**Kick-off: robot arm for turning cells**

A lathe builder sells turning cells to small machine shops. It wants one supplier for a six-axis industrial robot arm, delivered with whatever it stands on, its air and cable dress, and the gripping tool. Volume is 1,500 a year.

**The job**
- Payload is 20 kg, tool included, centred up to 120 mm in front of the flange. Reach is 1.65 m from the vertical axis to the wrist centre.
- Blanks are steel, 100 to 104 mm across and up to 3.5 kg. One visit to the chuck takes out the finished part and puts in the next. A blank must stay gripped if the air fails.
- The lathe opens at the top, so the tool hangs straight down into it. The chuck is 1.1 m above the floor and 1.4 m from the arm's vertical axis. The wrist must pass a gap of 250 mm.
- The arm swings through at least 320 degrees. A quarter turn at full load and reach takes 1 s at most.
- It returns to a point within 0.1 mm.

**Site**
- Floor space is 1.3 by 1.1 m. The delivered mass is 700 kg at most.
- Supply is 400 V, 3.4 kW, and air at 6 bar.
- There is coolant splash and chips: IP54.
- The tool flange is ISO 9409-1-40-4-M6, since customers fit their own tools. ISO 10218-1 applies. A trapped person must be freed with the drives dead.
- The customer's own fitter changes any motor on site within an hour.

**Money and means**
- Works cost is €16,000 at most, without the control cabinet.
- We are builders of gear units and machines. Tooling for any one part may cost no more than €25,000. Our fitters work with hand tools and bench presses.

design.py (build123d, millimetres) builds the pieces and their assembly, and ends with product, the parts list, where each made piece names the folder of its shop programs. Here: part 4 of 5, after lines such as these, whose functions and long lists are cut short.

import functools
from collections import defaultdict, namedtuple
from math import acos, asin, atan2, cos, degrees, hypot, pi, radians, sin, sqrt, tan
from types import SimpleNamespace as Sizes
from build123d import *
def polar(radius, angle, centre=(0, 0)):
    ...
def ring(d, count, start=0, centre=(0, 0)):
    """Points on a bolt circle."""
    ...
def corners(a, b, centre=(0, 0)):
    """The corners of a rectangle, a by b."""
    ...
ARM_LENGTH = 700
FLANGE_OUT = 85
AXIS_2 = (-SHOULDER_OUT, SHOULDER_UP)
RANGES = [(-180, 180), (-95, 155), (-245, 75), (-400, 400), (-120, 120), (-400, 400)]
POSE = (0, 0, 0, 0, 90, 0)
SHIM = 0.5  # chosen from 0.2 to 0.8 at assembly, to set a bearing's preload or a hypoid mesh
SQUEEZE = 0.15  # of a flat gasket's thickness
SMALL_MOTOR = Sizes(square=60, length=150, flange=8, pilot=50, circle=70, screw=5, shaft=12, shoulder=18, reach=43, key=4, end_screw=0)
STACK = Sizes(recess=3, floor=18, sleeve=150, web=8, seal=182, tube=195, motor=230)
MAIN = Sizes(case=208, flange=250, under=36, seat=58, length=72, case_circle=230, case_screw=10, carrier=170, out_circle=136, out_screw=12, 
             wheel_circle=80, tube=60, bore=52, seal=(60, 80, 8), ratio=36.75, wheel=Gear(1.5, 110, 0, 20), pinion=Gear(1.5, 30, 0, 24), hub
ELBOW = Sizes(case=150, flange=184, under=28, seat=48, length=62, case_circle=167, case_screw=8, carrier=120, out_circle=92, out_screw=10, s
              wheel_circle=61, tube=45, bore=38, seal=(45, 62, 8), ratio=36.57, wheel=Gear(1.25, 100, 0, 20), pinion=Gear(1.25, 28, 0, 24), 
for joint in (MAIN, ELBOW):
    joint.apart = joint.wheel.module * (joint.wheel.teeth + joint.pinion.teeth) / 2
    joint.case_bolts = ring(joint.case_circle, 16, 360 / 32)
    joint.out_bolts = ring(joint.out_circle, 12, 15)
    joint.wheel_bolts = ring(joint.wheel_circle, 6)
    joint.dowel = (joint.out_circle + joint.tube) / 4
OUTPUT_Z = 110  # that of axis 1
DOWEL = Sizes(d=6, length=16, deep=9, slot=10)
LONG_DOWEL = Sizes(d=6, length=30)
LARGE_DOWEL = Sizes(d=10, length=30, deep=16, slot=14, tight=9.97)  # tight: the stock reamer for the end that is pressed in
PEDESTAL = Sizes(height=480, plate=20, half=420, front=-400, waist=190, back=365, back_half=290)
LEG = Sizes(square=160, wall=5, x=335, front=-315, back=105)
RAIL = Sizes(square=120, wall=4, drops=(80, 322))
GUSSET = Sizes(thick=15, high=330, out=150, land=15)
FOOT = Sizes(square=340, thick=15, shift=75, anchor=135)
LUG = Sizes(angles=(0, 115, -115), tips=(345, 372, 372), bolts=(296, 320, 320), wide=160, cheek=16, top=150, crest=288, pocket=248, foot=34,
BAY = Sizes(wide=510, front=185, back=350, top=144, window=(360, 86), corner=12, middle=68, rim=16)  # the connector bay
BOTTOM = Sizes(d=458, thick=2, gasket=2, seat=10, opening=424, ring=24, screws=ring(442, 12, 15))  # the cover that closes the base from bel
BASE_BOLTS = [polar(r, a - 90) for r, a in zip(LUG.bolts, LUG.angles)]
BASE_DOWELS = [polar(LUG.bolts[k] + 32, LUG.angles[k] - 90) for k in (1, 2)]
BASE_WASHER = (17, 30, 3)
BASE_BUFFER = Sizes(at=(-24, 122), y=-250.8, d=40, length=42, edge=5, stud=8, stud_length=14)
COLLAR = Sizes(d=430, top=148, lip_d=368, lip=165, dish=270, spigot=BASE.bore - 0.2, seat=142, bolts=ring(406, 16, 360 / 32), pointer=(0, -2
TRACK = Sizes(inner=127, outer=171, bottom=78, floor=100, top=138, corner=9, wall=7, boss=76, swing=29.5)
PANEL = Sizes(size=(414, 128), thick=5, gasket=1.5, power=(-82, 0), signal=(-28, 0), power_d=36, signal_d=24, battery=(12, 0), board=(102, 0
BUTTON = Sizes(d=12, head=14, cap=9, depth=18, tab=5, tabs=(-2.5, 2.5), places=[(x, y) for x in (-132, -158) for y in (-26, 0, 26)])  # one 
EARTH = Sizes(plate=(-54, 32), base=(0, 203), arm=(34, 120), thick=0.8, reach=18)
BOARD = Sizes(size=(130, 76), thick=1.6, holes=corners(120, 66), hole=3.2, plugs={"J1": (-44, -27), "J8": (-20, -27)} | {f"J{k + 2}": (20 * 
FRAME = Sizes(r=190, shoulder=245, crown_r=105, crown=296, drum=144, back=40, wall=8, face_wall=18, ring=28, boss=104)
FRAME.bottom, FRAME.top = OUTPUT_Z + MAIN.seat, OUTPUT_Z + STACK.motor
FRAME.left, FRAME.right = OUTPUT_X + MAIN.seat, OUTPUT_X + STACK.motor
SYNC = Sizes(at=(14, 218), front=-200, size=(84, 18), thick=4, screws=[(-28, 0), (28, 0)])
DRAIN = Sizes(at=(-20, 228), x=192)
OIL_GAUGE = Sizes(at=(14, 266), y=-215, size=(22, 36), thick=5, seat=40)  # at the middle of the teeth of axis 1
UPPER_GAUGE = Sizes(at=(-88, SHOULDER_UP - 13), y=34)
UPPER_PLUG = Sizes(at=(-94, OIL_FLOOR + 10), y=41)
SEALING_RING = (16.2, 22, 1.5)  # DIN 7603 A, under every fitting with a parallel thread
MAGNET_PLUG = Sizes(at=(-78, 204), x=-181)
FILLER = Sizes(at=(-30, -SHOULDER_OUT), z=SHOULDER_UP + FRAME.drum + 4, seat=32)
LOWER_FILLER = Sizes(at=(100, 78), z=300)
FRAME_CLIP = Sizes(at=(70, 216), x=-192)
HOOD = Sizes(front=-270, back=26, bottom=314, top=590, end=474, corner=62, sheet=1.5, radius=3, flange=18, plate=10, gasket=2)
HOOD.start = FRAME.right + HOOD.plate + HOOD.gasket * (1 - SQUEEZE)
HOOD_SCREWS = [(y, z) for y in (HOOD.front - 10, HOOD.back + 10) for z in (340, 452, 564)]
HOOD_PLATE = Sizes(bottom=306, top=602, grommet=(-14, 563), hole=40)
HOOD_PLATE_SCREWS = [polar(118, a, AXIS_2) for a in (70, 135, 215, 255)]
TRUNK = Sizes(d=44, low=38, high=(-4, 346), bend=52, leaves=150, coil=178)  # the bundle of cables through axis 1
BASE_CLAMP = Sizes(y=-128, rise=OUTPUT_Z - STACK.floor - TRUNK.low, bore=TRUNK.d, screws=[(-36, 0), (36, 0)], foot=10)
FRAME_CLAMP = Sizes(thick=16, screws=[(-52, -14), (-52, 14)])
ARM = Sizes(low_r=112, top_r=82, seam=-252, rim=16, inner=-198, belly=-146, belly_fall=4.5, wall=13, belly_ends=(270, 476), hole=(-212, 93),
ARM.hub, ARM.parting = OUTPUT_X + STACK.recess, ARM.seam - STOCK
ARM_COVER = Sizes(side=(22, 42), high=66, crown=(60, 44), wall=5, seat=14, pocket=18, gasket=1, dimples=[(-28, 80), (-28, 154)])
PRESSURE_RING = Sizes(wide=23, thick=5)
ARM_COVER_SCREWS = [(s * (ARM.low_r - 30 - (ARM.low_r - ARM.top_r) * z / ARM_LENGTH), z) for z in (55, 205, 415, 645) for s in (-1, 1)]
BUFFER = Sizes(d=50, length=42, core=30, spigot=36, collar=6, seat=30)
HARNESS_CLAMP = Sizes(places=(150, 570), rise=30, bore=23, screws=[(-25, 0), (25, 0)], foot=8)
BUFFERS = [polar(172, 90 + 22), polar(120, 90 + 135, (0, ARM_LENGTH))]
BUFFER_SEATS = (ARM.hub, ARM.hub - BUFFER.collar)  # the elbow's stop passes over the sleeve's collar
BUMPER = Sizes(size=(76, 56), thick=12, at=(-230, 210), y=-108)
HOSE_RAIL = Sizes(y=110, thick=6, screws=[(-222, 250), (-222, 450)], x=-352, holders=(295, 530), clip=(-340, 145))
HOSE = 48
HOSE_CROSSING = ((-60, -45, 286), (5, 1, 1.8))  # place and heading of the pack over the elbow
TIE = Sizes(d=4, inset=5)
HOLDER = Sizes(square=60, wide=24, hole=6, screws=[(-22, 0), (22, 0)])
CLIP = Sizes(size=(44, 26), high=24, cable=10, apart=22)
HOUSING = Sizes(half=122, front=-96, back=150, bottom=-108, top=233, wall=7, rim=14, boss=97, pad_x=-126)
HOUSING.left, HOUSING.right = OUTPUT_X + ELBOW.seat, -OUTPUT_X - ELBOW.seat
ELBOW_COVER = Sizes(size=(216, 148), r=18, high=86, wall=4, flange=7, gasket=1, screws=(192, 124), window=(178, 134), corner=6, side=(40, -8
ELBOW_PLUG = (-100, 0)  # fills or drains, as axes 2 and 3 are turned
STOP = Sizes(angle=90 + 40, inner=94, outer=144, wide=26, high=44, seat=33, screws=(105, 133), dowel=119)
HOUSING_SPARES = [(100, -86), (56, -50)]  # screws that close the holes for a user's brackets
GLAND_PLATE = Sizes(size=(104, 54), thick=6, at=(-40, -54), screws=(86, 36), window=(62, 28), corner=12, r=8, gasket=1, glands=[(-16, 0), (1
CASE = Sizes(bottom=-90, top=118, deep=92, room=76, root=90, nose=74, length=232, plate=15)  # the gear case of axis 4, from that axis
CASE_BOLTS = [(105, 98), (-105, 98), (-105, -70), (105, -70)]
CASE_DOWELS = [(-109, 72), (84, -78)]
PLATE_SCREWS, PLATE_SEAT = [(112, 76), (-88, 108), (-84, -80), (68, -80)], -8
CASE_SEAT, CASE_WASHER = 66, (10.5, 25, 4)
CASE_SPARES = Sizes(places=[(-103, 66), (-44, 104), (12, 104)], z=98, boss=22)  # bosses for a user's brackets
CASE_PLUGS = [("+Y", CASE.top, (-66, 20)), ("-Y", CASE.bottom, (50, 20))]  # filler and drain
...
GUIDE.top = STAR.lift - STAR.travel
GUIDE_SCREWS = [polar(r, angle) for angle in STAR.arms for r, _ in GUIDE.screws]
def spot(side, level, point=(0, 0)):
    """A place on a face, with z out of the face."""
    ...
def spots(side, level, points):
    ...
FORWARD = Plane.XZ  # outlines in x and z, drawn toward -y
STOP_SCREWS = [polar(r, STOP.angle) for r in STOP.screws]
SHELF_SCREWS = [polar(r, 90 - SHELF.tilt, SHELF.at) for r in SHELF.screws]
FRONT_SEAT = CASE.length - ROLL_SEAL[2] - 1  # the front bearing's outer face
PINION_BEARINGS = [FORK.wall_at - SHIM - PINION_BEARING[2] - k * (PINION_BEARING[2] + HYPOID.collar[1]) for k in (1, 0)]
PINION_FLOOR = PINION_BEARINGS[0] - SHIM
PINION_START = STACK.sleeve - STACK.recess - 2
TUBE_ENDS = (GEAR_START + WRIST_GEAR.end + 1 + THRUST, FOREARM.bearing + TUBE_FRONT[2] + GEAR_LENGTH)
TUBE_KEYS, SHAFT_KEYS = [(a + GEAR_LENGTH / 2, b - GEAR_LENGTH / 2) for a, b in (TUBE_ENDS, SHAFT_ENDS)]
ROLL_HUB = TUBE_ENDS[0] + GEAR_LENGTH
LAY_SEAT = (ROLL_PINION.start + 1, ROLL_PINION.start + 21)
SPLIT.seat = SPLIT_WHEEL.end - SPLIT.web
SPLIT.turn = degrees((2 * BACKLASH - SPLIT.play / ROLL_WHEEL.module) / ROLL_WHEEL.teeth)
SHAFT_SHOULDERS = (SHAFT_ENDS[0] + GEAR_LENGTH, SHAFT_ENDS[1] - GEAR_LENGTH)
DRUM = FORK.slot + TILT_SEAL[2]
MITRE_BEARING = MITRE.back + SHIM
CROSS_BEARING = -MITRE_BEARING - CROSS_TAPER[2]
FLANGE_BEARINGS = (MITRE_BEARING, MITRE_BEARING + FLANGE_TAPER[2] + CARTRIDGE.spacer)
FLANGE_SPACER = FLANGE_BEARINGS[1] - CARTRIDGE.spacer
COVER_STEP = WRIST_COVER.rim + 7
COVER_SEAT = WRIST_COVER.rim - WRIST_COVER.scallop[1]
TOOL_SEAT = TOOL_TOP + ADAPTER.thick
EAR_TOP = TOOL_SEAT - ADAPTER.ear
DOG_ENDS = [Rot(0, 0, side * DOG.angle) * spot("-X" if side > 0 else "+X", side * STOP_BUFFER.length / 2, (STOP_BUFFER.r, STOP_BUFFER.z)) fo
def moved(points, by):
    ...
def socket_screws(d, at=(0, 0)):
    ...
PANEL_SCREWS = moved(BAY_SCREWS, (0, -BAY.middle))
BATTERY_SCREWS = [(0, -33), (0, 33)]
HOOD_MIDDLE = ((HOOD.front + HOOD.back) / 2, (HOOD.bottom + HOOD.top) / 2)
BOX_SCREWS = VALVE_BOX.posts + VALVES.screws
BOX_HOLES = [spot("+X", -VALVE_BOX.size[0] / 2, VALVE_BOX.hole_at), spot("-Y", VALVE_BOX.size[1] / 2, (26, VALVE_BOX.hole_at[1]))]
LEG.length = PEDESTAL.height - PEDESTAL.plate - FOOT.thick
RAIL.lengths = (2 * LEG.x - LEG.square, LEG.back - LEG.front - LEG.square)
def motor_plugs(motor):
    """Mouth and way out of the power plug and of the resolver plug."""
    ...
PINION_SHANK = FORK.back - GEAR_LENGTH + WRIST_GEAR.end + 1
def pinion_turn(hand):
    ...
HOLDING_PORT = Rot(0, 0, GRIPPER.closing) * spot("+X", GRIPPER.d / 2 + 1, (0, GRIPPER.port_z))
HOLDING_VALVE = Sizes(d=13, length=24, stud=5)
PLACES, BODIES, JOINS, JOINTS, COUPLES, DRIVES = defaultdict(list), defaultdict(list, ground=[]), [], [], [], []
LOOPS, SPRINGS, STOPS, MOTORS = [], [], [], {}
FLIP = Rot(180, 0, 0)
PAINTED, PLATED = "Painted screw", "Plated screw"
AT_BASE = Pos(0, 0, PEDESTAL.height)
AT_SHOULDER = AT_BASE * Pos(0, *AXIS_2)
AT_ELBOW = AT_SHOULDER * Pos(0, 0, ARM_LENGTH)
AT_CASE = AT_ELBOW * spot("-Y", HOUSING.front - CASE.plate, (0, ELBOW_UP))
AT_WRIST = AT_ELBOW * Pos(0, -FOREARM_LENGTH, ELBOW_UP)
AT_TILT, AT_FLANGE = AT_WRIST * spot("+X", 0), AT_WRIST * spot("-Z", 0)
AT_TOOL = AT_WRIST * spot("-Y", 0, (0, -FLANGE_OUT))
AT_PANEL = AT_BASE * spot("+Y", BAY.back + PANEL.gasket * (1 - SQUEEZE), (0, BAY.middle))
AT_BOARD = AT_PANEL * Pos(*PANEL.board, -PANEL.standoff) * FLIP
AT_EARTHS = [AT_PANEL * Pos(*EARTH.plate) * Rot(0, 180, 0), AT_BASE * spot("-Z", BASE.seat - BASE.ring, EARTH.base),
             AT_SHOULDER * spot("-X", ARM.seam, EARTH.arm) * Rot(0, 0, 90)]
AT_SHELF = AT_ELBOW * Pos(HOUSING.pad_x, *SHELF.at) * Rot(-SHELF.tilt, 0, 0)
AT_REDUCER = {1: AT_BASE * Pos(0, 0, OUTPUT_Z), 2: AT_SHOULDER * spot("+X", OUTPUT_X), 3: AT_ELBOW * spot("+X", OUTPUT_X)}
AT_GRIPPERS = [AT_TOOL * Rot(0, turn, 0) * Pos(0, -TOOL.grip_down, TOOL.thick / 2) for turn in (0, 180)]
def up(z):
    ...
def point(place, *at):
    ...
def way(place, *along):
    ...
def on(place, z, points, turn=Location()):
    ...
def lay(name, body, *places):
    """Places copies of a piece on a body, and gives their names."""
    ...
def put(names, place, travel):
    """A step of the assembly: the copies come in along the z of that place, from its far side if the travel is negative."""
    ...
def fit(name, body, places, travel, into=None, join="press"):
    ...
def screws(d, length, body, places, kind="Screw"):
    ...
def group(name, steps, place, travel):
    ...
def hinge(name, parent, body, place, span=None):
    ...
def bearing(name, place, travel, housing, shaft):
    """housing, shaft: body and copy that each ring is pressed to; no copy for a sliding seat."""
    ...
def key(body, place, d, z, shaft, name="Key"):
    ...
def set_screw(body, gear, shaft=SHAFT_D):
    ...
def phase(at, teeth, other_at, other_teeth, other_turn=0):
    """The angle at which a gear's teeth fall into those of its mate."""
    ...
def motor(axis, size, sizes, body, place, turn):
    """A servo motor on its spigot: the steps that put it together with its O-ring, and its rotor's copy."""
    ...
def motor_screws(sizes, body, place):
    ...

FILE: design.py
def main_drive(axis, joint, size, motor_size, housing, output, towards):
    """The steps for the reducer, for its output, and for the motor of one of the first three axes."""
    place, spin = AT_REDUCER[axis], f"centre gear {axis}"
    parts = lay(f"{size} reducer case", housing, place) + lay(f"{size} reducer carrier", output, place) + lay(f"{size} reducer input", spin, place)
    wheel = fit(f"{size} wheel", spin, [place * up(STACK.sleeve - STACK.recess)], 60)
    reducer = [*group(f"reducer {axis}", [{"put": parts}, fit(f"{size} reducer O-ring", housing, [place * up(joint.seat + 6)], 150), wheel,
                                          screws(6, 20, spin, on(place, STACK.sleeve + STACK.web, joint.wheel_bolts)),
                                          fit("Dowel", output, [place * Pos(0, joint.dowel, -DOWEL.length / 2)], -20, parts[1])], place, -200),
               screws(joint.case_screw, 40 if joint is MAIN else 35, housing, on(place, joint.under, joint.case_bolts, FLIP), PAINTED)]
    if axis == 1:  # the collar is iron
        bolts = [screws(joint.out_screw, 35, output, on(place, -STACK.floor, joint.out_bolts, FLIP))]
    else:
        under = -STACK.floor - PRESSURE_RING.thick
        bolts = [fit(f"{size} pressure ring", output, [place * up(under)], -60), screws(joint.out_screw, 40, output, on(place, under, joint.out_bolts, FLIP))]
    seat = place * Rot(0, 0, towards) * Pos(joint.apart, 0, 0)
    turn = phase(polar(joint.apart, towards), joint.pinion.teeth, (0, 0), joint.wheel.teeth) - towards
    steps, _ = motor(axis, motor_size, joint.motor, housing, seat * up(STACK.motor), turn)
    pinion = fit(f"{size} pinion", f"rotor {axis}", [seat * up(PINION_START) * Rot(0, 0, turn)], -60)
    steps += [pinion, screws(joint.motor.end_screw, 45, f"rotor {axis}", [seat * up(PINION_START) * FLIP], "Washer screw")]
    steps.append(fit("Release plug", housing, [seat * up(STACK.motor + joint.motor.length)], 10))
    hinge(spin, housing, spin, place)
    COUPLES.append({"follows": spin, "drive": f"axis {axis}", "ratio": joint.ratio * (-1 if axis == 2 else 1), "between": [parts[2], parts[1]], "unit": True})
    COUPLES.append({"follows": f"rotor {axis}", "drive": spin, "ratio": -joint.wheel.teeth / joint.pinion.teeth, "between": pinion["put"] + wheel["put"]})
    return reducer, bolts, [*group(f"motor {axis}", steps, place, 200), motor_screws(joint.motor, housing, seat * up(STACK.motor))]


def pedestal():
    """Welded upside down on its top plate, with MAG fillets."""
    top, under = "Pedestal top-1", PEDESTAL.height - PEDESTAL.plate
    legs = [(LEG.x, LEG.back), (-LEG.x, LEG.back), (-LEG.x, LEG.front), (LEG.x, LEG.front)]
    steps = [{"put": lay("Pedestal top", "ground", up(under))}, fit("Pedestal leg", "ground", on(up(0), FOOT.thick, legs), -50, top, "weld")]
    for drop in RAIL.drops:
        for k, (a, b) in enumerate(zip(legs, legs[1:] + legs[:1])):
            along = (Vector(b) - Vector(a)).normalized()
            rail = lay("Short rail" if k % 2 else "Long rail", "ground", Plane(Vector(*a, PEDESTAL.height - drop) + along * LEG.square / 2, (0, 0, 1), along).location)
            JOINS.extend([rail[0], f"Pedestal leg-{n % 4 + 1}", "weld"] for n in (k, k + 1))
            if drop == RAIL.drops[0]:
                JOINS.append([rail[0], top, "weld"])
            steps.append(put(rail, up(0), -PEDESTAL.height))
    for k, at in enumerate(legs):
        corner, leg = Pos(*at) * Rot(0, 0, 90 * k), f"Pedestal leg-{k + 1}"
        steps.append(fit("Foot plate", "ground", [corner * Pos(FOOT.shift, FOOT.shift)], -50, leg, "weld"))
        for turn in (0, 90):
            gusset = lay("Gusset", "ground", corner * Rot(0, 0, turn) * Pos(LEG.square / 2, GUSSET.thick / 2, FOOT.thick) * Rot(90, 0, 0))
            JOINS.extend([gusset[0], other, "weld"] for other in (leg, f"Foot plate-{k + 1}"))
            steps.append({"put": gusset, "from": way(corner * Rot(0, 0, turn), 1, 0, 0), "travel": 200})
    return steps


def earth(place, length, body="ground"):
    """A lug under a screw of its own, on a spot that is kept bare of paint."""
    return [fit("Earth lug", body, [place], 20), screws(5, length, body, [place * up(EARTH.thick)])]


def connector_plate():
    posts = on(AT_PANEL, 0, moved(BOARD.holes, PANEL.board), FLIP)
    steps = [{"put": lay("Connector plate", "ground", AT_PANEL)}]
    for name, d, at in (("Power socket", PANEL.power_d, PANEL.power), ("Signal socket", PANEL.signal_d, PANEL.signal)):
        steps += [fit(name, "ground", on(AT_PANEL, PANEL.thick, [at]), 30), screws(4, 10, "ground", on(AT_PANEL, PANEL.thick + 4, socket_screws(d, at)))]
    for place in on(AT_PANEL, PANEL.thick, BUTTON.places):
        steps += [put(lay("Brake button body", "ground", place) + lay("Brake button cap", "ground", place), place, 30), fit("Brake button nut", "ground", [place * up(-PANEL.thick) * FLIP], 25)]
    steps += [fit("Battery", "ground", on(AT_PANEL, 0, [PANEL.battery], FLIP), 30), screws(4, 12, "ground", on(AT_PANEL, -7, moved(BATTERY_SCREWS, PANEL.battery), FLIP)),
              fit("Board standoff", "ground", posts, 10), fit("Measurement board", "ground", [AT_BOARD], 30), screws(3, 6, "ground", on(AT_BOARD, BOARD.thick, BOARD.holes)), *earth(AT_EARTHS[0], 6)]
    return [fit("Connector gasket", "ground", [AT_BASE * spot("+Y", BAY.back, (0, BAY.middle))], 30), *group("connector plate", steps, AT_PANEL, 60), screws(6, 16, "ground", on(AT_PANEL, PANEL.thick, PANEL_SCREWS))]


def hood():
    plate = AT_BASE * spot("+X", FRAME.right)
    wrap, clamp = AT_BASE * up(HOOD.bottom), plate * Pos(*TRUNK.high, HOOD.plate)
    shell = [{"put": lay("Hood wrap", "frame", wrap)}, fit("Hood lid", "frame", [wrap], -20, "Hood wrap-1", "weld"),  # TIG corner seams, dressed flush
             fit("Hood lid", "frame", [AT_BASE * up(HOOD.top - HOOD.sheet)], 20, "Hood wrap-1", "weld")]
    return [fit("Hood plate", "frame", [plate], 40), screws(8, 20, "frame", on(plate, HOOD.plate, HOOD_PLATE_SCREWS)), fit("Hood grommet", "frame", on(plate, 0, [HOOD_PLATE.grommet]), 20)], \
        [fit("Frame clamp", "frame", [clamp], 30), screws(6, 25, "frame", on(clamp, FRAME_CLAMP.thick, FRAME_CLAMP.screws)), fit("Hood gasket", "frame", on(plate, HOOD.plate, [HOOD_MIDDLE]), 300),
         *group("hood", shell, plate, 300), screws(5, 10, "frame", on(plate, HOOD.start - FRAME.right + HOOD.sheet, HOOD_SCREWS), PAINTED)]


def end_gear(name, shaft, d, z, seat, travel):
    """Key, gear and set screw on one end of the drive tube or the drive shaft."""
    body, copy = shaft
    return [key(body, AT_CASE, d, z, copy, "Small key"), fit(name, body, [AT_CASE * seat], travel, copy), set_screw(body, name, d)]


def forearm_unit():
    """Gear case, forearm, roll gears, the two coaxial shafts, and the plate with the three wrist motors."""
    at, case, forearm = AT_CASE, ("elbow", "Gear case-1"), ("forearm", "Forearm-1")
    tube, shaft, lay_shaft = ("drive tube", "Drive tube-1"), ("drive shaft", "Drive shaft-1"), ("lay shaft", "Lay shaft-1")
    lay_turn = phase(LAY_AT, LAY_PINION.teeth, (0, 0), ROLL_WHEEL.teeth)
    lay_at = at * Pos(*LAY_AT) * Rot(0, 0, lay_turn)
    hinge("lay shaft", "elbow", "lay shaft", lay_at)
    hinge("drive tube", "forearm", "drive tube", at)
    hinge("drive shaft", "forearm", "drive shaft", at)
    steps = [
        {"put": lay("Gear case", "elbow", at)},
        bearing("Roll bearing", at * up(FRONT_SEAT - ROLL_FRONT[2]), 40, case, forearm),
        fit("Roll seal", "elbow", [at * up(CASE.length) * FLIP], -20, case[1]),
        fit("Forearm", "forearm", [at], 180),
        fit("Roll shim", "elbow", [at * up(CASE.room + ROLL_REAR[2])], -100),
        bearing("Slim bearing", at * up(CASE.room), -100, case, forearm),
        fit("Lay needle bearing", "elbow", [lay_at * up(LAY_FRONT.end - LAY_NEEDLE[2])], -100, case[1]),
        fit("Thrust washer", "elbow", [lay_at * up(LAY_FRONT.floor) * FLIP], 100),
        *group("roll wheel", [{"put": lay("Roll wheel", "forearm", at * Rot(0, 0, SPLIT.turn))}, fit("Tube seal", "forearm", [at * up(ROLL_WHEEL.end) * FLIP], -20, "Roll wheel-1"),
                              fit("Tube rear bearing", "forearm", [at * up(ROLL_HUB + 1)], -30, "Roll wheel-1")], at, -100),
        # The split wheel is turned until it bears on the pinion's other flanks, at the tightest place of the turn, and its screws are drawn up.
        # For this the finished lay shaft is slid in, and drawn out again to let the tube gear pass.
        fit("Split wheel", "forearm", [at * Rot(0, 0, -SPLIT.turn)], -100), screws(6, 35, "forearm", on(at, SPLIT.seat, ROLL_BOLTS, FLIP)),
        fit("Tube seal", "forearm", [at * up(FOREARM.bearing - TUBE_SEAL[2] - 1)], 30, forearm[1]),
        bearing("Tube front bearing", at * up(FOREARM.bearing), 20, forearm, tube), screws(5, 10, "forearm", on(at, FOREARM.bearing + TUBE_FRONT[2], TUBE_KEEPERS), "Washer screw"),
        *group("drive tube", [{"put": lay("Drive tube", "drive tube", at)}, fit("Needle bearing", "drive tube", [at * up(TUBE_ENDS[0] + 1)], -20, tube[1]),
                              fit("Needle bearing", "drive tube", [at * up(TUBE_ENDS[1] - NEEDLE[2] - 1)], 20, tube[1]),
                              *end_gear("Tube gear", tube, TUBE_SEAT, TUBE_KEYS[0], up(TUBE_ENDS[0]), -40)], at, -600),
        *end_gear("Front tube gear", tube, TUBE_SEAT, TUBE_KEYS[1], up(TUBE_ENDS[1]) * FLIP, -40),
        # Wheel and ball bearing are pressed on at the bench; the shaft's hardened journal then slides into its needles.
        *group("lay shaft", [{"put": lay("Lay shaft", "lay shaft", lay_at)}, key("lay shaft", lay_at, SHAFT_D, sum(LAY_SEAT) / 2, lay_shaft[1]),
                             fit("Lay wheel", "lay shaft", [lay_at * up(LAY_SEAT[0])], -40, lay_shaft[1]),
                             bearing("Lay bearing", lay_at * up(-LAY_BEARING[2]), -20, ("elbow", None), lay_shaft)], at, -100),
        *group("drive shaft", [{"put": lay("Drive shaft", "drive shaft", at)}, *end_gear("Shaft gear", shaft, SHAFT_SEAT, SHAFT_KEYS[0], up(SHAFT_SHOULDERS[0]) * FLIP, 40),
                               fit("Thrust washer", "drive shaft", [at * up(SHAFT_SHOULDERS[0])], 600)], at, -620),
        fit("Thrust washer", "drive shaft", [at * up(SHAFT_SHOULDERS[1] - FLOAT_SHIM) * FLIP], -40), fit("Float shim", "drive shaft", [at * up(SHAFT_SHOULDERS[1]) * FLIP], -40),
        *end_gear("Front shaft gear", shaft, SHAFT_SEAT, SHAFT_KEYS[1], up(SHAFT_SHOULDERS[1]), 40),
        fit("Long dowel", "elbow", on(at, DOWEL.length / 2 - LONG_DOWEL.length, CASE_DOWELS), -20, case[1]),  # through the motor plate, into the elbow housing
        fit("Dowel", "forearm", on(at, FOREARM.end - DOWEL.length / 2, FORK_DOWELS), 20, forearm[1])]
    steps += [fit("Motor plate", "elbow", [at], -80), screws(6, 20, "elbow", on(at, PLATE_SEAT, PLATE_SCREWS, FLIP))]
    COUPLES.append({"follows": "lay shaft", "drive": "axis 4", "ratio": -ROLL_WHEEL.teeth / LAY_PINION.teeth, "between": [lay_shaft[1], "Roll wheel-1"]})
    for axis, centre, gear, seat, drive, mate, small, large in (
            (4, MOTOR_4, "Roll pinion", up(0), "lay shaft", "Lay wheel-1", ROLL_PINION, LAY_WHEEL),
            (5, MOTOR_5, "Tilt pinion", up(GEAR_START + GEAR_LENGTH) * FLIP, "drive tube", "Tube gear-1", TILT_PINION, TILT_GEAR),
            (6, MOTOR_6, "Transfer pinion", up(GEAR_START), "drive shaft", "Shaft gear-1", WRIST_PINION, WRIST_GEAR)):
        turn = phase(centre, small.teeth, LAY_AT, large.teeth, lay_turn) if axis == 4 else phase(centre, small.teeth, (0, 0), large.teeth)
        place = at * Pos(*centre, -CASE.plate) * FLIP
        parts, rotor = motor(axis, "Small", SMALL_MOTOR, "elbow", place, -turn)
        wheel = lay(gear, f"rotor {axis}", at * Pos(*centre) * Rot(0, 0, turn) * seat)
        COUPLES.append({"follows": f"rotor {axis}", "drive": drive, "ratio": large.teeth / small.teeth, "between": [wheel[0], mate]})
        parts.append(put(wheel, at, 40))
        if axis > 4:
            parts.append(set_screw(f"rotor {axis}", gear))
        else:
            JOINS.append([wheel[0], rotor, "press"])
        steps += [*group(f"motor {axis}", parts, place, 80), motor_screws(SMALL_MOTOR, "elbow", place)]
    return steps + [fit("Small oil plug", "elbow", [at * spot(*plug) * up(-1)], 20) for plug in CASE_PLUGS]


def mitre(body, place, shaft):
    """Mitre gear, washer and end screw on a shaft whose hub side lies toward the z of that place."""
    front = place * up(MITRE.front) * FLIP
    return [fit("Mitre gear", body, [place], -30, shaft), fit("End washer", body, [front], 20), screws(6, 16, body, [front * up(MITRE.washer[2])])]


def wrist():
    at, fork, tilt, cross = AT_TILT, ("forearm", "Wrist fork-1"), ("tilt", "Tilt housing-1"), ("cross shaft", "Cross shaft-1")
    housing, flange = ("tilt", "Flange housing-1"), ("flange", "Tool flange-1")
    hinge("cross shaft", "tilt", "cross shaft", at)
    COUPLES.append({"follows": "cross shaft", "drive": "axis 6", "ratio": 1, "between": ["Mitre gear-1", "Mitre gear-2"]})
    steps = [
        {"put": lay("Wrist fork", "forearm", AT_WRIST)},
        fit("Nose bearing", "forearm", [AT_WRIST * place for place in spots("+Y", FORK.nose_at, PINIONS)], 110, fork[1]),
        fit("Trunnion shim", "forearm", [at * up(-TRUNNION - TILT_TAPER[2] - SHIM)], 190),
        bearing("Trunnion bearing", at * up(-TRUNNION - TILT_TAPER[2]), 190, fork, cross),
        *group("cross shaft", [{"put": lay("Cross shaft", "cross shaft", at)}, fit("Flange hypoid wheel", "cross shaft", [at * FLIP], 40),
                               screws(5, 16, "cross shaft", on(at, -HYPOID.back, HYPOID.bolts, FLIP)), bearing("Cross bearing", at * up(CROSS_BEARING), 40, tilt, cross),
                               fit("Cross shim", "tilt", [at * up(-MITRE_BEARING)], 30), *mitre("cross shaft", at * FLIP, cross[1])], at, 200),
        bearing("Slim bearing", at * up(-DRUM - ROLL_REAR[2]), 140, fork, tilt),
        fit("Tilt seal", "forearm", [at * up(-FORK.slot) * FLIP], -130, fork[1]), fit("Tilt housing", "tilt", [at], 140),
        fit("Cheek seal", "forearm", [at * up(FORK.slot + FORK.lip)], 80, fork[1])]
    for name, body, hand, drive, shaft, mate, seat in (("Tilt", "pinion 5", 1, "axis 5", "drive tube", "Front tube gear-1", up(PINION_SHANK) * FLIP),
                                                       ("Flange", "pinion 6", -1, "cross shaft", "drive shaft", "Front shaft gear-1", up(PINION_SHANK - GEAR_LENGTH))):
        axis = AT_WRIST * spot("-Y", 0, PINIONS[hand < 0])
        place, keeper = axis * Rot(0, 0, pinion_turn(hand)) * FLIP, axis * Rot(0, 0, KEEPER.turns[hand < 0]) * FLIP * up(FORK.wall_at)
        pinion = lay(f"{name} hypoid pinion", body, place)
        steps.append(fit("Pinion shim", "forearm", [place * up(PINION_FLOOR)], 90))
        steps += group(body, [{"put": pinion}, *(bearing("Pinion bearing", place * up(z), travel, fork, (body, pinion[0])) for z, travel in zip(PINION_BEARINGS, (-80, 60))),
                              key(body, place, SHAFT_D, PINION_SHANK - GEAR_LENGTH / 2, pinion[0])], place, 150)
        steps[-1] |= {"lead": hand * HYPOID.lead, "at": point(place)}  # it screws itself into its wheel
        steps += [fit("Pinion shim", "forearm", [keeper * up(-SHIM)], 60), fit("Pinion keeper", "forearm", [keeper], 60), screws(5, 16, "forearm", on(keeper, KEEPER.thick, ring(KEEPER.circle, 4)))]
        gear = lay("Input gear", body, place * seat)
        steps += [put(gear, place, 50), screws(5, 10, body, [place * up(PINION_SHANK)], "Washer screw")]
        JOINS.append([gear[0], pinion[0], "press"])
        hinge(body, "forearm", body, place)
        COUPLES.append({"follows": body, "drive": drive, "ratio": -hand * HYPOID.ratio, "between": [pinion[0], f"{name} hypoid wheel-1"]})
        COUPLES.append({"follows": shaft, "drive": body, "ratio": 1, "between": [mate, gear[0]]})
    # The end screw draws gear, shim, cones and spacer solid against the flange's shoulder: the spacer's length sets the preload, and the shim the mitres' mesh.
    cartridge = [{"put": lay("Flange housing", "tilt", AT_FLANGE)}, bearing("Flange bearing", AT_FLANGE * up(FLANGE_BEARINGS[1]), 40, housing, flange),
                 fit("Flange seal", "tilt", [AT_FLANGE * up(CARTRIDGE.end) * FLIP], -20, housing[1]), fit("Tool flange", "flange", [AT_FLANGE], 80),
                 fit("Flange spacer", "flange", [AT_FLANGE * up(FLANGE_SPACER)], -40), bearing("Flange bearing", AT_FLANGE * up(FLANGE_BEARINGS[0]), -40, housing, flange),
                 fit("Mitre shim", "flange", [AT_FLANGE * up(MITRE.back)], -30), *mitre("flange", AT_FLANGE, flange[1]), fit("Flange O-ring", "tilt", [AT_FLANGE * up(CARTRIDGE.seal)], -30)]
    return steps + [
        fit("Tilt hypoid wheel", "tilt", [at], 50), screws(5, 16, "tilt", on(at, HYPOID.back, HYPOID.bolts)),
        bearing("Trunnion bearing", at * up(TRUNNION), 30, ("forearm", "Wrist cover-1"), tilt),
        fit("Trunnion shim", "forearm", [at * up(TRUNNION + TILT_TAPER[2])], 20),
        fit("Wrist cover", "forearm", [at], 50), screws(5, 30, "forearm", on(at, COVER_SEAT, WRIST_COVER.bolts)), fit("Small oil plug", "forearm", on(at, COVER_STEP, [WRIST_COVER.plug]), 20),
        *group("flange cartridge", cartridge, AT_FLANGE, 80), screws(5, 20, "tilt", on(AT_FLANGE, CARTRIDGE.foot, CARTRIDGE.screws)),
        fit("Small oil plug", "tilt", [at * spot("-X", -TILT_SEAL[0] / 2)], 20)]


def gripper(side, place):
    """A three-jaw gripper with its fingers, and the sprung star that pushes the work home in the chuck."""
    g, piston, star = GRIPPER, f"{side} piston", f"{side} star"
    parts = lay("Gripper body", "flange", place) + lay("Gripper piston", piston, place)
    JOINTS.append({"name": piston, "type": "slide", "on": "flange", "moves": piston, "at": point(place, 0, 0, 20), "axis": way(place), "range": [-g.stroke, 0]})
    DRIVES.append({"joint": piston, "by": parts[:], "rated": 1400, "peak": 1600, "speed": 40})
    fingers = []
    for k, angle in enumerate(g.jaws, 1):
        jaw, track = f"{side} jaw {k}", place * Rot(0, 0, angle)
        parts += lay("Gripper jaw", jaw, track)
        JOINTS.append({"name": jaw, "type": "slide", "on": "flange", "moves": jaw, "at": point(track, 36, 0, g.pin[1]), "axis": way(track, 1, 0, 0), "range": [-g.stroke, 0]})
        LOOPS.append({"type": "slot", "between": [piston, jaw], "at": point(track, g.pin[0], 0, g.pin[1]), "axis": way(track, 0, 1, 0), "along": way(track, -sqrt(0.5), 0, sqrt(0.5))})
        fingers += [fit("Finger", jaw, [track * up(g.high + 1)], 30), screws(4, 12, jaw, on(track, g.high + 1 + FINGER.thick - 4.5, FINGER.screws))]
    rods, seat, under = [polar(STAR.rod, angle) for angle in STAR.arms], g.high + GUIDE.seat, g.high + STAR.lift
    guides = fit("Pusher guide", "flange", [place * Rot(0, 0, angle) * up(g.high) for angle in STAR.arms], 30)
    pins = fit("Shoulder screw", star, on(place, under, rods, FLIP), 60)
    springs = fit("Pusher spring", "flange", on(place, seat, rods), 40)
    plate = fit("Pusher star", star, [place * up(under)], 30)
    JOINTS.append({"name": star, "type": "slide", "on": "flange", "moves": star, "at": point(place, 0, 0, under), "axis": way(place), "range": [-STAR.travel, 0]})
    STOPS.extend([{"joint": star, "at": 0, "between": [pins["put"][0], guides["put"][0]]}, {"joint": star, "at": -STAR.travel, "between": plate["put"] + guides["put"][:1]}])
    SPRINGS.extend({"copy": copy, "from": ["flange", point(place, *at, seat)], "to": [star, point(place, *at, under)]} for copy, at in zip(springs["put"], rods))
    steps = [{"put": parts}, fit("Holding valve", "flange", [place * HOLDING_PORT], 20), *fingers, guides, screws(5, 20, "flange", on(place, seat, GUIDE_SCREWS)),
             pins, springs, plate, fit("Nut M5", star, on(place, under + STAR.thick, rods), 15)]
    return [*group(f"{side} gripper", steps, place, 30), screws(6, 45, "flange", on(place, g.bolt_seat, g.bolts))]


def tool():
    steps = [{"put": lay("Tool plate", "flange", AT_TOOL)}, fit("Tool adapter", "flange", [AT_FLANGE], -30), screws(6, 20, "flange", on(AT_FLANGE, EAR_TOP, ADAPTER.screws, FLIP))]
    return [fit("Dowel", "flange", on(AT_FLANGE, FLANGE_OUT - DOWEL.length / 2, [FLANGE.pin]), 20, "Tool flange-1"), *group("tool", steps, AT_FLANGE, 30),
            screws(6, 20, "flange", on(AT_FLANGE, TOOL_SEAT, FLANGE.bolts)), *gripper("front", AT_GRIPPERS[0]), *gripper("rear", AT_GRIPPERS[1])]


AT_RAIL = AT_SHOULDER * spot("-Y", HOSE_RAIL.y + HOSE_RAIL.thick)
AT_CLAMPS = [AT_BASE * spot("-X", FRAME_CLIP.x, FRAME_CLIP.at) * Rot(0, 0, 90), AT_RAIL * Pos(*HOSE_RAIL.clip, HOSE_RAIL.thick)]
AT_GLANDS = AT_ELBOW * spot("-Y", HOUSING.front - GLAND_PLATE.gasket * (1 - SQUEEZE), GLAND_PLATE.at)
AT_VALVE_BOX = AT_SHELF * Pos(*VALVE_BOX.centre, SHELF.rise)


def dress():
    holders = [(HOSE_RAIL.x, z) for z in HOSE_RAIL.holders]
    steps = [fit("Hose rail", "lower arm", [AT_RAIL], -30), screws(8, 20, "lower arm", on(AT_RAIL, 0, HOSE_RAIL.screws, FLIP)),
             fit("Hose holder", "lower arm", on(AT_RAIL, HOSE_RAIL.thick, holders), 30), screws(5, 12, "lower arm", on(AT_RAIL, 0, [p for at in holders for p in moved(HOLDER.screws, at)], FLIP))]
    for body, place, length in zip(("frame", "lower arm"), AT_CLAMPS, (35, 30)):
        steps += [fit("Cable clamp", body, [place], 30), screws(6, length, body, [place * up(CLIP.high)])]
    box, lid = AT_VALVE_BOX, VALVE_BOX.post + 2 * VALVE_BOX.sheet
    shelf = [{"put": lay("Valve shelf", "elbow", AT_SHELF)}, fit("Valve box", "elbow", [box], 30), fit("Valve terminal", "elbow", [box * up(VALVE_BOX.sheet)], 70),
             fit("Box standoff", "elbow", on(box, VALVE_BOX.sheet, VALVE_BOX.posts), 70), screws(5, 16, "elbow", on(box, -SHELF.thick, BOX_SCREWS, FLIP)),
             *(fit("Box grommet", "elbow", [box * hole], -15) for hole in BOX_HOLES), fit("Valve lid", "elbow", [box * up(lid) * FLIP], -30), screws(5, 10, "elbow", on(box, lid, VALVE_BOX.posts)),
             fit("Hose holder", "elbow", on(AT_SHELF, SHELF.rise, [SHELF.holder]), 30), screws(5, 12, "elbow", on(AT_SHELF, SHELF.rise - SHELF.thick, moved(HOLDER.screws, SHELF.holder), FLIP))]
    return steps + [
        *group("valve box", shelf, spot("-X", 0), 60), screws(8, 16, "elbow", [AT_ELBOW * place for place in spots("-X", HOUSING.pad_x - SHELF.thick, SHELF_SCREWS)]),
        fit("Gland gasket", "elbow", [AT_ELBOW * spot("-Y", HOUSING.front, GLAND_PLATE.at)], 30),
        fit("Gland plate", "elbow", [AT_GLANDS], 30), screws(5, 16, "elbow", on(AT_GLANDS, GLAND_PLATE.thick, corners(*GLAND_PLATE.screws)), PAINTED),
        fit("Cable gland", "elbow", on(AT_GLANDS, GLAND_PLATE.thick, GLAND_PLATE.glands), 20),
        fit("Cable shield", "elbow", [AT_CASE * up(SHIELD.z)], 30), screws(6, 12, "elbow", on(AT_CASE, SHIELD.z + SHIELD.thick, SHIELD.screws), PAINTED),
        screws(6, 8, "elbow", on(AT_CASE, CASE_SPARES.z, CASE_SPARES.places) + [AT_ELBOW * place for place in spots("-Y", HOUSING.front, HOUSING_SPARES)], PAINTED)]

def elbow_cover(side, level, centre):
    face = AT_ELBOW * spot(side, level, centre)
    place = face * up(ELBOW_COVER.gasket * (1 - SQUEEZE))
    return [fit("Elbow gasket", "elbow", [face], 100), fit("Elbow cover", "elbow", [place], 100), screws(6, 20, "elbow", on(place, ELBOW_COVER.flange, corners(*ELBOW_COVER.screws)))]


def stop_dog():
    """It lies greased in the collar's track."""
    place = AT_BASE * up(TRACK.floor)
    hinge("stop dog", "ground", "stop dog", place, [-TRACK.swing, TRACK.swing])
    steps = [{"put": lay("Stop dog", "stop dog", place)}, *(fit("Stop buffer", "stop dog", [place * end], 20) for end in DOG_ENDS)]
    STOPS.extend({"joint": "stop dog", "at": side * TRACK.swing, "between": [f"Stop buffer-{k}", "Collar-1"]} for k, side in enumerate((-1, 1), 1))
    return group("stop dog", steps, place, 80)


def oil_fittings():
    """Gauge, breather and magnetic plug for each of the frame's two rooms, and the coupling that empties the lower one."""
    steps = [fit("Oil plug", "frame", [AT_BASE * place], 20) for place in (spot("-X", MAGNET_PLUG.x, MAGNET_PLUG.at), spot("+Y", UPPER_PLUG.y, UPPER_PLUG.at))]
    for name, seat in (("Oil gauge", spot("-Y", OIL_GAUGE.y, OIL_GAUGE.at)), ("Oil gauge", spot("+Y", UPPER_GAUGE.y, UPPER_GAUGE.at)), ("Drain coupling", spot("+X", DRAIN.x, DRAIN.at)),
                       ("Breather", spot("+Z", FILLER.z, FILLER.at)), ("Breather", spot("+Z", LOWER_FILLER.z, LOWER_FILLER.at))):
        steps += [fit("Sealing ring", "frame", [AT_BASE * seat], 20), fit(name, "frame", [AT_BASE * seat * up(SEALING_RING[2])], 20)]
    return steps


def bottom_cover():
    clamp, seat = AT_BASE * spot("-Z", OUTPUT_Z - STACK.floor, (0, BASE_CLAMP.y)) * Rot(0, 0, 90), AT_BASE * spot("-Z", BOTTOM.seat)
    cover = seat * up(BOTTOM.gasket * (1 - SQUEEZE))
    return [fit("Base clamp", "ground", [clamp], 100), screws(6, 20, "ground", on(clamp, BASE_CLAMP.foot, BASE_CLAMP.screws)),
            fit("Bottom gasket", "ground", [seat], 20), fit("Bottom cover", "ground", [cover], 20), screws(5, 12, "ground", on(cover, BOTTOM.thick, BOTTOM.screws))]


def robot():
    """The whole order of assembly."""
    links = ("ground", "frame", "lower arm", "elbow", "forearm", "tilt", "flange")
    for k, place in enumerate((AT_REDUCER[1], AT_SHOULDER * spot("+X", 0), AT_ELBOW * spot("+X", 0), AT_CASE, AT_TILT, AT_FLANGE)):
        hinge(f"axis {k + 1}", links[k], links[k + 1], place, [end - POSE[k] for end in RANGES[k]])
    reducer_1, bolts_1, motor_1 = main_drive(1, MAIN, "Main", "Large", "frame", "ground", 90)
    reducer_2, bolts_2, motor_2 = main_drive(2, MAIN, "Main", "Large", "frame", "lower arm", 0)
    reducer_3, bolts_3, motor_3 = main_drive(3, ELBOW, "Elbow", "Medium", "elbow", "lower arm", 0)
    seals = {axis: [place * up(STACK.seal + MAIN.seal[2]) * FLIP] for axis, place in AT_REDUCER.items()}
    hood_plate, hood_shell = hood()
    sync, bumper = AT_BASE * spot("-Y", SYNC.front, SYNC.at), AT_SHOULDER * spot("-Y", BUMPER.y, BUMPER.at)
    frame = [{"put": lay("Frame", "frame", AT_BASE)}, fit("Main seal", "frame", seals[1], 150, "Frame-1"), fit("Main seal", "frame", seals[2], 150, "Frame-1"), *reducer_1, *reducer_2]
    base = [{"put": lay("Base", "ground", AT_BASE)}, *earth(AT_EARTHS[1], 10), fit("Collar", "ground", [AT_BASE], 80), screws(10, 25, "ground", on(AT_BASE, COLLAR.seat, COLLAR.bolts), PAINTED),
            fit("Long dowel", "ground", on(AT_BASE, COLLAR.top + 2 - DOWEL.deep, [COLLAR.pointer]), 20, "Collar-1"), *stop_dog(), *group("frame", frame, AT_BASE, 100), *bolts_1, *bottom_cover()]
    elbow = [{"put": lay("Elbow housing", "elbow", AT_ELBOW)}, fit("Elbow seal", "elbow", seals[3], 150, "Elbow housing-1"), *reducer_3, *motor_3,
             fit("Large dowel", "elbow", [AT_ELBOW * spot("-X", HOUSING.left + LARGE_DOWEL.length / 2, polar(STOP.dowel, STOP.angle))], 30, "Elbow housing-1"),
             fit("Elbow stop", "elbow", [AT_ELBOW * spot("-X", HOUSING.left) * Rot(0, 0, -STOP.angle)], 50),
             screws(10, 55, "elbow", [AT_ELBOW * place for place in spots("-X", HOUSING.left - STOP.seat, STOP_SCREWS)], PAINTED)]
    posts = [AT_SHOULDER * spot("+X", face, at) for at, face in zip(BUFFERS, BUFFER_SEATS)]
    cover = AT_SHOULDER * Pos(-ARM_COVER.gasket * (1 - SQUEEZE), 0)
    clamps = [AT_SHOULDER * spot("-X", ARM.seam, (0, z)) for z in HARNESS_CLAMP.places]
    arm = [{"put": lay("Lower arm", "lower arm", AT_SHOULDER)}, fit("Stop post", "lower arm", posts[:1], 70), screws(10, 25, "lower arm", [AT_SHOULDER * spot("-X", ARM.seam, BUFFERS[0])], PAINTED),
           fit("Stop sleeve", "lower arm", posts[1:], 50), screws(10, 80, "lower arm", [posts[1] * up(BUFFER.seat)]),
           *(fit("Buffer", "lower arm", [post], 50, core) for post, core in zip(posts, ("Stop post-1", "Stop sleeve-1"))),
           fit("Bumper", "lower arm", [bumper], 20), screws(8, 20, "lower arm", [bumper * up(6)], PLATED), *earth(AT_EARTHS[2], 10, "lower arm")]
    return [
        *pedestal(),
        fit("Large dowel", "ground", on(AT_BASE, -LARGE_DOWEL.length / 2, BASE_DOWELS), 30, "Pedestal top-1"), *group("base", base, AT_BASE, 50),
        *(step for place in on(AT_BASE, LUG.foot, BASE_BOLTS) for step in (fit("Base washer", "ground", [place], LUG.top), screws(16, 55, "ground", [place * up(BASE_WASHER[2])], PLATED))),
        fit("Base buffer", "ground", [AT_BASE * spot("-Y", BASE_BUFFER.y, BASE_BUFFER.at)], 20),  # a fender
        fit("Zero plate", "frame", [sync], 20), screws(4, 10, "frame", on(sync, SYNC.thick, SYNC.screws)),
        *motor_1, *hood_plate, *motor_2,
        *group("lower arm", arm, AT_REDUCER[2], -60), *bolts_2,
        *group("elbow", elbow, AT_REDUCER[3], 60), *bolts_3,
        *group("forearm unit", forearm_unit(), AT_CASE, 200), fit("Case washer", "elbow", on(AT_CASE, CASE_SEAT, CASE_BOLTS), 40),
        screws(10, 110, "elbow", on(AT_CASE, CASE_SEAT + CASE_WASHER[2], CASE_BOLTS), PAINTED),
        *group("wrist", wrist(), AT_CASE, 80),
        *({"put": lay("Fork screw", "forearm", AT_CASE * Pos(x, z, FOREARM.end - FOREARM.flange) * FLIP), "path": [[0, 50, 0], [4 * x, 0, 0]]} for x, z in FORK_SCREWS),
        *oil_fittings(), fit("Small oil plug", "elbow", [AT_ELBOW * spot("-Y", HOUSING.front + 2, ELBOW_PLUG)], 20),
        *connector_plate(), *hood_shell,
        fit("Harness clamp", "lower arm", clamps, 30), screws(6, 20, "lower arm", [screw for clamp in clamps for screw in on(clamp, HARNESS_CLAMP.foot, HARNESS_CLAMP.screws)]),
        fit("Arm gasket", "lower arm", [AT_SHOULDER * spot("+X", ARM.seam - ARM_COVER.gasket)], -60), put(lay("Arm cover", "lower arm", cover), AT_REDUCER[2], -60),
        screws(6, 25, "lower arm", [cover * place for place in spots("-X", ARM.seam - ARM_COVER.seat, ARM_COVER_SCREWS)]),
        *elbow_cover("+X", HOUSING.right, ELBOW_COVER.side), *elbow_cover("+Y", HOUSING.back, ELBOW_COVER.rear),
        *dress(), *tool()]


# ================================================================ cables and hoses
def nodes(body, place, *steps):
    """Points of a cable's way, each with its heading, given about a place."""
    return [(body, Vector(point(place, *at)), Vector(way(place, *heading)).normalized()) for at, heading in steps]


def beside(spine, *offset):
    """A way that keeps its place beside a spine as this bends."""
    offset, line = Vector(offset), []
    for (body, at, heading), (_, _, before) in zip(spine, spine[:1] + spine):
        if before.cross(heading).length > 1e-6:
            offset = offset.rotate(Axis((0, 0, 0), before.cross(heading)), before.get_angle(heading))
        line.append((body, at + offset, heading))
    return line


def cable(d, finish, line):
    return {"d": d, "finish": finish, "through": [[body, [round(v, 1) for v in at], [round(v, 3) for v in heading]] for body, at, heading in line]}


def board_plug(name, out=1):
    return nodes("ground", AT_BOARD, ((*BOARD.plugs[name], BOARD.thick + 7), (0, 0, out)))


def socket_back(at):
    return nodes("ground", AT_PANEL, ((*at, PANEL.thick - 18), (0, 0, -1)))


def harness():
    """From the base's sockets up through the hollow axes 1, 2 and 3"""
    low = lambda at, heading, rise=0: ((*at, TRUNK.low + rise), (*polar(1, heading), 0))
    # Ahead of the base clamp, a service loop lets the connector plate be drawn out by 200.
    service = [low((-128, 190), 270, 16), low((-178, 80), 235, 14), low((-250, -50), 270, 14), low((-150, -150), 0, 12), *(low((x, BASE_CLAMP.y), 0) for x in (-16, 16))]
    # Behind it, 1.1 m lie free up to the frame clamp, in a coil that winds and unwinds with axis 1; their greased braided sleeve is left out
    coil = [low(polar(TRUNK.coil, angle), angle + 90) for angle in (-30, 30, 90)] + [low((-86, 100), 270), low(polar(TRUNK.bend, TRUNK.leaves), TRUNK.leaves + 180)]
    trunk = nodes("ground", AT_BASE, *service, *coil, ((0, 0, TRUNK.low + TRUNK.bend), (0, 0, 1))) + \
        nodes("frame", AT_BASE, ((0, 0, 298), (0, 0, 1)), ((48, *TRUNK.high), (1, 0, 0)), ((70, *TRUNK.high), (1, 0, 0)))
    arm = trunk + nodes("frame", AT_BASE, ((138, -28, 346), (1, -1, 0)), ((178, -130, 372), (0, -3, 2)), ((100, *AXIS_2), (-1, 0, 0)), ((40, *AXIS_2), (-1, 0, 0))) + \
        nodes("lower arm", AT_SHOULDER, ((-212, 0, 0), (-1, 0, 0)), ((-282, 0, 70), (0, 0, 1)), ((-282, 0, ARM_LENGTH - 70), (0, 0, 1)), ((-212, 0, ARM_LENGTH), (1, 0, 0))) + \
        nodes("elbow", AT_ELBOW, ((40, 0, 0), (1, 0, 0)))
    to_wrist = arm + nodes("elbow", AT_ELBOW, ((84, -4, 34), (1, 0, 3)), ((86, 36, 63), (0, 1, 0)), ((86, 70, 63), (0, 1, 0)))
    over = trunk + nodes("frame", AT_BASE, ((250, -8, 346), (1, 0, 0)), ((358, -14, 455), (0, 0, 1)))
    out = lambda y, z: nodes("frame", AT_BASE * Pos(0, *HOOD_PLATE.grommet), ((250, y, z), (-1, 0, 0)), ((FRAME.right, y, z), (-1, 0, 0)))
    under = trunk + nodes("frame", AT_BASE, ((185, -30, 346), (2, -1, 0)), ((255, -130, 346), (0, -1, 0)), ((255, -182, 396), (0, 0, 1)))
    laid = lambda spine, radius, angle: beside(spine, *FORWARD.from_local_coords(polar(radius, angle + 90 - TRUNK.leaves)))
    ways = {1: (laid(over, 16.5, 225) + out(-6, -6), laid(over, 16.5, 45) + out(6, -6)), 2: (laid(under, 16.5, 135), laid(under, 16.5, 315)), 3: (laid(arm, 5.1, 0), laid(arm, 8.8, 45))}
    ways |= {axis: (laid(to_wrist, 5.1, angle), laid(to_wrist, 8.8, angle + 45)) for axis, angle in ((4, 90), (5, 180), (6, 270))}
    listed = []
    for axis, (body, place, sizes) in sorted(MOTORS.items()):
        starts = socket_back(ring(20, 6, 0, PANEL.power)[axis - 1]), board_plug(f"J{axis + 1}")
        for start, line, (mouth, outward), d, finish in zip(starts, ways[axis], motor_plugs(sizes), (9 if axis < 3 else 7, 5), ("orange plastic", "green plastic")):
            plug = nodes(body, place, (mouth, -Vector(outward)))
            if axis == 3:
                line += nodes(body, place, ((mouth[0] - 36, mouth[1], mouth[2] - 38), (0, 0, 1)))
            if axis > 3:  # a half turn behind the wrist motors
                across = plug[0][1] - line[-1][1]
                line.append((body, line[-1][1] + across / 2 + Vector(0, min(across.length / 2 + 2, 62), 0), across.normalized()))
            listed.append(cable(d, finish, start + line + plug))
    for side in (-1, 1):  # the user's two cables run outside, from the hood to the elbow, where they end capped, as spares
        inside = socket_back((PANEL.signal[0] - 2, 5.5 * side)) + laid(over, 16.5, 90 * side) + out(6 * side, 6)
        outside = nodes("frame", AT_BASE, ((-75, 40, 535), (-2, 2, -2)), ((-160, 180, 340), (-1, 1, -4)))
        clamp = nodes("frame", AT_CLAMPS[0], *(((side * CLIP.apart / 2, y, CLIP.high / 2), (0, 1, 0)) for y in (-16, 16)))
        # The slack for axis 2 hangs forward, beside the arm's cover
        loop = nodes("frame", AT_SHOULDER, ((-350, -10, -96), (-2, 2, 1))) + nodes("lower arm", AT_SHOULDER, ((-376, 115, 16), (1, 1, 4)))
        rail = nodes("lower arm", AT_CLAMPS[1], *(((side * CLIP.apart / 2, y, CLIP.high / 2), (0, 1, 0)) for y in (-16, 16)))
        top = nodes("lower arm", AT_SHOULDER, ((-304, 101, 290), (0, 0, 1)), ((-304, 94, 530), (0, -1, 6)), ((-412, -20, 672), (-1, -2, 2)), ((-300, -118, 745), (5, -1, 0))) + \
            nodes("elbow", AT_ELBOW, ((-150, -170, 24), (4, -2, -1)), ((-62, -204, -12), (3, 0, -2)))
        gland = nodes("elbow", AT_GLANDS, *(((side * GLAND_PLATE.glands[0][0], 0, z), (0, 0, -1)) for z in (30, -2)))
        listed.append(cable(CLIP.cable, "black rubber", inside + beside(outside, 0, 5 * side, 5 * side) + clamp + beside(loop, 8 * side, -2 * side, 2 * side) + rail + beside(top, 6 * side, 0, 0) + gland))
    loops = [((-98, 16, -48), (-1, 1, 0)), ((-110, 32, -26), (0, 0, 1))], [((-42, -20, -76), (1, 0, 0)), ((120, -28, -84), (1, 0, 0)), ((154, -30, -116), (0, 0, -1)), ((120, -32, -148), (-1, 0, 0))]
    for side, lug, loop in zip((-1, 1), AT_EARTHS, loops):  # from the power socket's earth pin
        line = socket_back((PANEL.power[0] + 1.8 * side, 0)) + nodes("ground", AT_PANEL, *loop) + nodes("ground", lug, ((EARTH.reach, 0, 2.5), (-1, 0, 0)))
        listed.append(cable(3.4, "#9acd32 plastic", line))
    bond = laid(arm[:-4], 10.4, 0) + nodes("lower arm", AT_SHOULDER, ((-270, 26, 50), (0, 0, 1))) + nodes("lower arm", AT_EARTHS[2], ((EARTH.reach, 0, 2.5), (-1, 0, 0)))
    listed.append(cable(3.4, "#9acd32 plastic", socket_back((PANEL.power[0], 3)) + bond))
    for (x, y), pole in zip(BUTTON.places, ring(28, 6, 30, PANEL.power)):  # from the release supply to each button, and on to its brake's pole
        for tab, end, finish in zip(BUTTON.tabs, (polar(14, 180, PANEL.power), pole), ("red plastic", "blue plastic")):
            start, across = (x + tab, y), Vector(end) - Vector(x + tab, y)
            lead = nodes("ground", AT_PANEL, ((*start, PANEL.thick - BUTTON.depth - BUTTON.tab), (0, 0, -1)), (Vector(*start, -44) + across / 2, across), ((*end, PANEL.thick - 18), (0, 0, 1)))
            listed.append(cable(1.8, finish, lead))
    turn = nodes("ground", AT_PANEL, ((16, 10, -68), (1, 0, 0)))
    battery = nodes("ground", AT_PANEL, ((*PANEL.battery, -24), (0, 0, -1)), ((48, 12, -52), (1, 0, 0)))
    return listed + [cable(5, "grey plastic", socket_back((PANEL.signal[0] + 8, 0)) + turn + board_plug("J1", -1)),
                     *(cable(1.6, finish, beside(battery + board_plug("J8", -1), 0, 0, side)) for finish, side in (("red plastic", 1), ("black plastic", -1)))]


def tie(body, at, heading):
    """A cord that binds the pack's wrap."""
    place = Plane(at - heading * TIE.inset, z_dir=heading).location
    return cable(TIE.d, "white plastic", nodes(body, place, *(((*polar(HOSE / 2 + 1, a), 0), (*polar(1, a + 90), 0)) for a in range(0, 361, 60))))


def hose_pack():
    """Air and the valves' supply, from the floor up the lower arm to the valve box, and on to the grippers."""
    cloth, rail = "#ece6d8 plastic", lambda z: nodes("lower arm", AT_RAIL, ((HOSE_RAIL.x, z, HOSE_RAIL.thick + HOLDER.square / 2), (0, 1, 0)))
    low, high = HOSE_RAIL.holders
    low_z = HOSE / 2 - PEDESTAL.height  # a loose bight of 1.2 m lies under the pedestal and pays out as axis 1 turns
    floor = nodes("ground", AT_BASE, ((-170, 420, low_z), (0, -1, 0)), ((-170, -150, low_z), (0, -1, 0)), ((20, -330, low_z), (1, 0, 0)), ((215, -150, low_z + 20), (0, 4, 1)),
                  ((50, 5, -335), (-5, 0, 2)), ((-300, -105, -236), (-1, 0, 0)), ((-492, -60, -50), (0, 0, 1))) + \
        nodes("frame", AT_BASE, ((-462, -70, 270), (1, 0, 4))) + nodes("lower arm", AT_SHOULDER, ((-392, 62, 120), (1, 0, 4))) + rail(low - 14)
    boot = rail(low - 14) + rail(high + 12) + nodes("lower arm", AT_SHOULDER, ((-470, 66, 650), (-5, -1, 1)))
    holder = nodes("elbow", AT_SHELF, *(((SHELF.holder[0], y, SHELF.rise + HOLDER.square / 2), (0, -1, 0)) for y in (70, SHELF.holder[1] - 14)))
    # From the last holder 1.5 m lie free, 0.4 m more than the straight wrist takes; what is spare hangs in a bight behind the tool plate
    bight = nodes("elbow", AT_ELBOW, ((30, -50, 352), (2, -6, -3.5)), ((110, -200, 258), (3, -4, -2.5)), ((288, -250, -40), (0.6, 0, -5)), ((222, -440, -272), (-2, -5, 0)))
    forward = holder[1:] + bight + nodes("flange", AT_TOOL, ((0, 6 - TOOL.eye_down, -30), (0, 0, 1)), HOSE_END)
    upper = boot[-1:] + nodes("lower arm", AT_SHOULDER, ((-596, -60, 672), (0, -4, 1))) + \
        nodes("elbow", AT_ELBOW, ((-400, -160, 90), (5, 1, 2)), HOSE_CROSSING, ((140, -5, 312), (5, 1, -0.6)), ((284, 170, 300), (0, 1, 0)), ((154, 355, 366), (-5, 0, 1))) + holder[:1] + forward
    listed = [cable(HOSE, cloth, floor), cable(HOSE, "black rubber", boot), cable(HOSE, cloth, upper)]
    box, middle = AT_VALVE_BOX, VALVE_BOX.hole_at[1]
    supply = nodes("elbow", box, ((84, 10, middle), (0, 1, 0)), ((84, 122, middle), (0, 1, 0)), ((55, 151, middle), (-1, 0, 0)), ((26, 122, middle), (0, -1, 0)),
                   ((26, VALVE_BOX.size[1] / 2 - 4, middle), (0, -1, 0)), ((12, VALVES.size[1] / 2, 16), (0, -1, 0)))
    listed += [cable(8, "black plastic", beside(supply, 3, 0, -4)), cable(5, "grey plastic", beside(supply, -4.5, 0, -4))]  # air and 24 V; the side grommet lets the exhaust out
    for k, finish in enumerate(("white plastic", "black rubber")):  # to each gripper a twin tube, open and shut, drawn as one
        x, level = 7 * k - 3.5, middle + 4.5
        leave = nodes("elbow", box, ((x + 26, VALVES.size[1] / 2, 14), (0, 1, 0)), ((x + 26, VALVE_BOX.size[1] / 2, level), (0, 1, 0)), ((x + 38, 138, level + 20), (1, 0, 2)), ((x + 50, 100, level + 38), (0, -1, 0)))
        listed.append(cable(6, finish, leave + beside(forward, x + 6, 6, HOLDER.square / 2 + 3)))
    for place, depth in zip(AT_GRIPPERS, (1, -1)):  # the wrapped ends of the air lines, and sensor leads that go back in the pack
        for angle in GRIPPER.ports:
            (x, y), outward = polar(GRIPPER.d / 2 + (HOLDING_VALVE.length + 1 if angle == GRIPPER.closing else GRIPPER.fitting), angle), polar(1, angle)
            start = nodes("flange", AT_TOOL, ((x * depth / 5, -TOOL.eye_down - 26, 47), (x * depth / 200, -1, 0.3)) if depth > 0 else ((-x / 5, -TOOL.eye_down - 14, -44), (-x / 150, -1, 0)))
            bow = [((x + 44 * outward[0], y + 50 + 30 * outward[1], 26), (0, -1, 0))] if abs(outward[0]) > 0.5 else []
            listed.append(cable(14, cloth, start + nodes("flange", place, *bow, ((x, y, GRIPPER.port_z), (-outward[0], -outward[1], 0)))))
    bound = rail(low + 23) + rail(high - 13) + rail(high + 23) + nodes("elbow", AT_ELBOW, HOSE_CROSSING) + forward[-1:]
    return listed + [tie(*node) for node in bound]


# ================================================================ pieces
IRON, CAST_ALLOY, ALLOY, BENT_ALLOY = "ductile iron", "aluminium A356", "aluminium 6061-T6", "aluminium 5052-H32"  # the A356 castings that carry load come from the foundry in the temper T6
MILD, SHEET, STAINLESS = "mild steel S235", "steel DC01", "stainless steel 304"
CARBON, GEAR_STEEL, TOUGH, SHAFTING = "steel C45", "case-hardening steel 16MnCr5", "alloy steel 42CrMo4", "hardened shaft steel"
ORANGE, WHITE, GREY, BRIGHT, ANODISED = "#f2600f paint", "#e8e8e4 paint", "#77797a paint", "ground steel", "grey anodised aluminium"
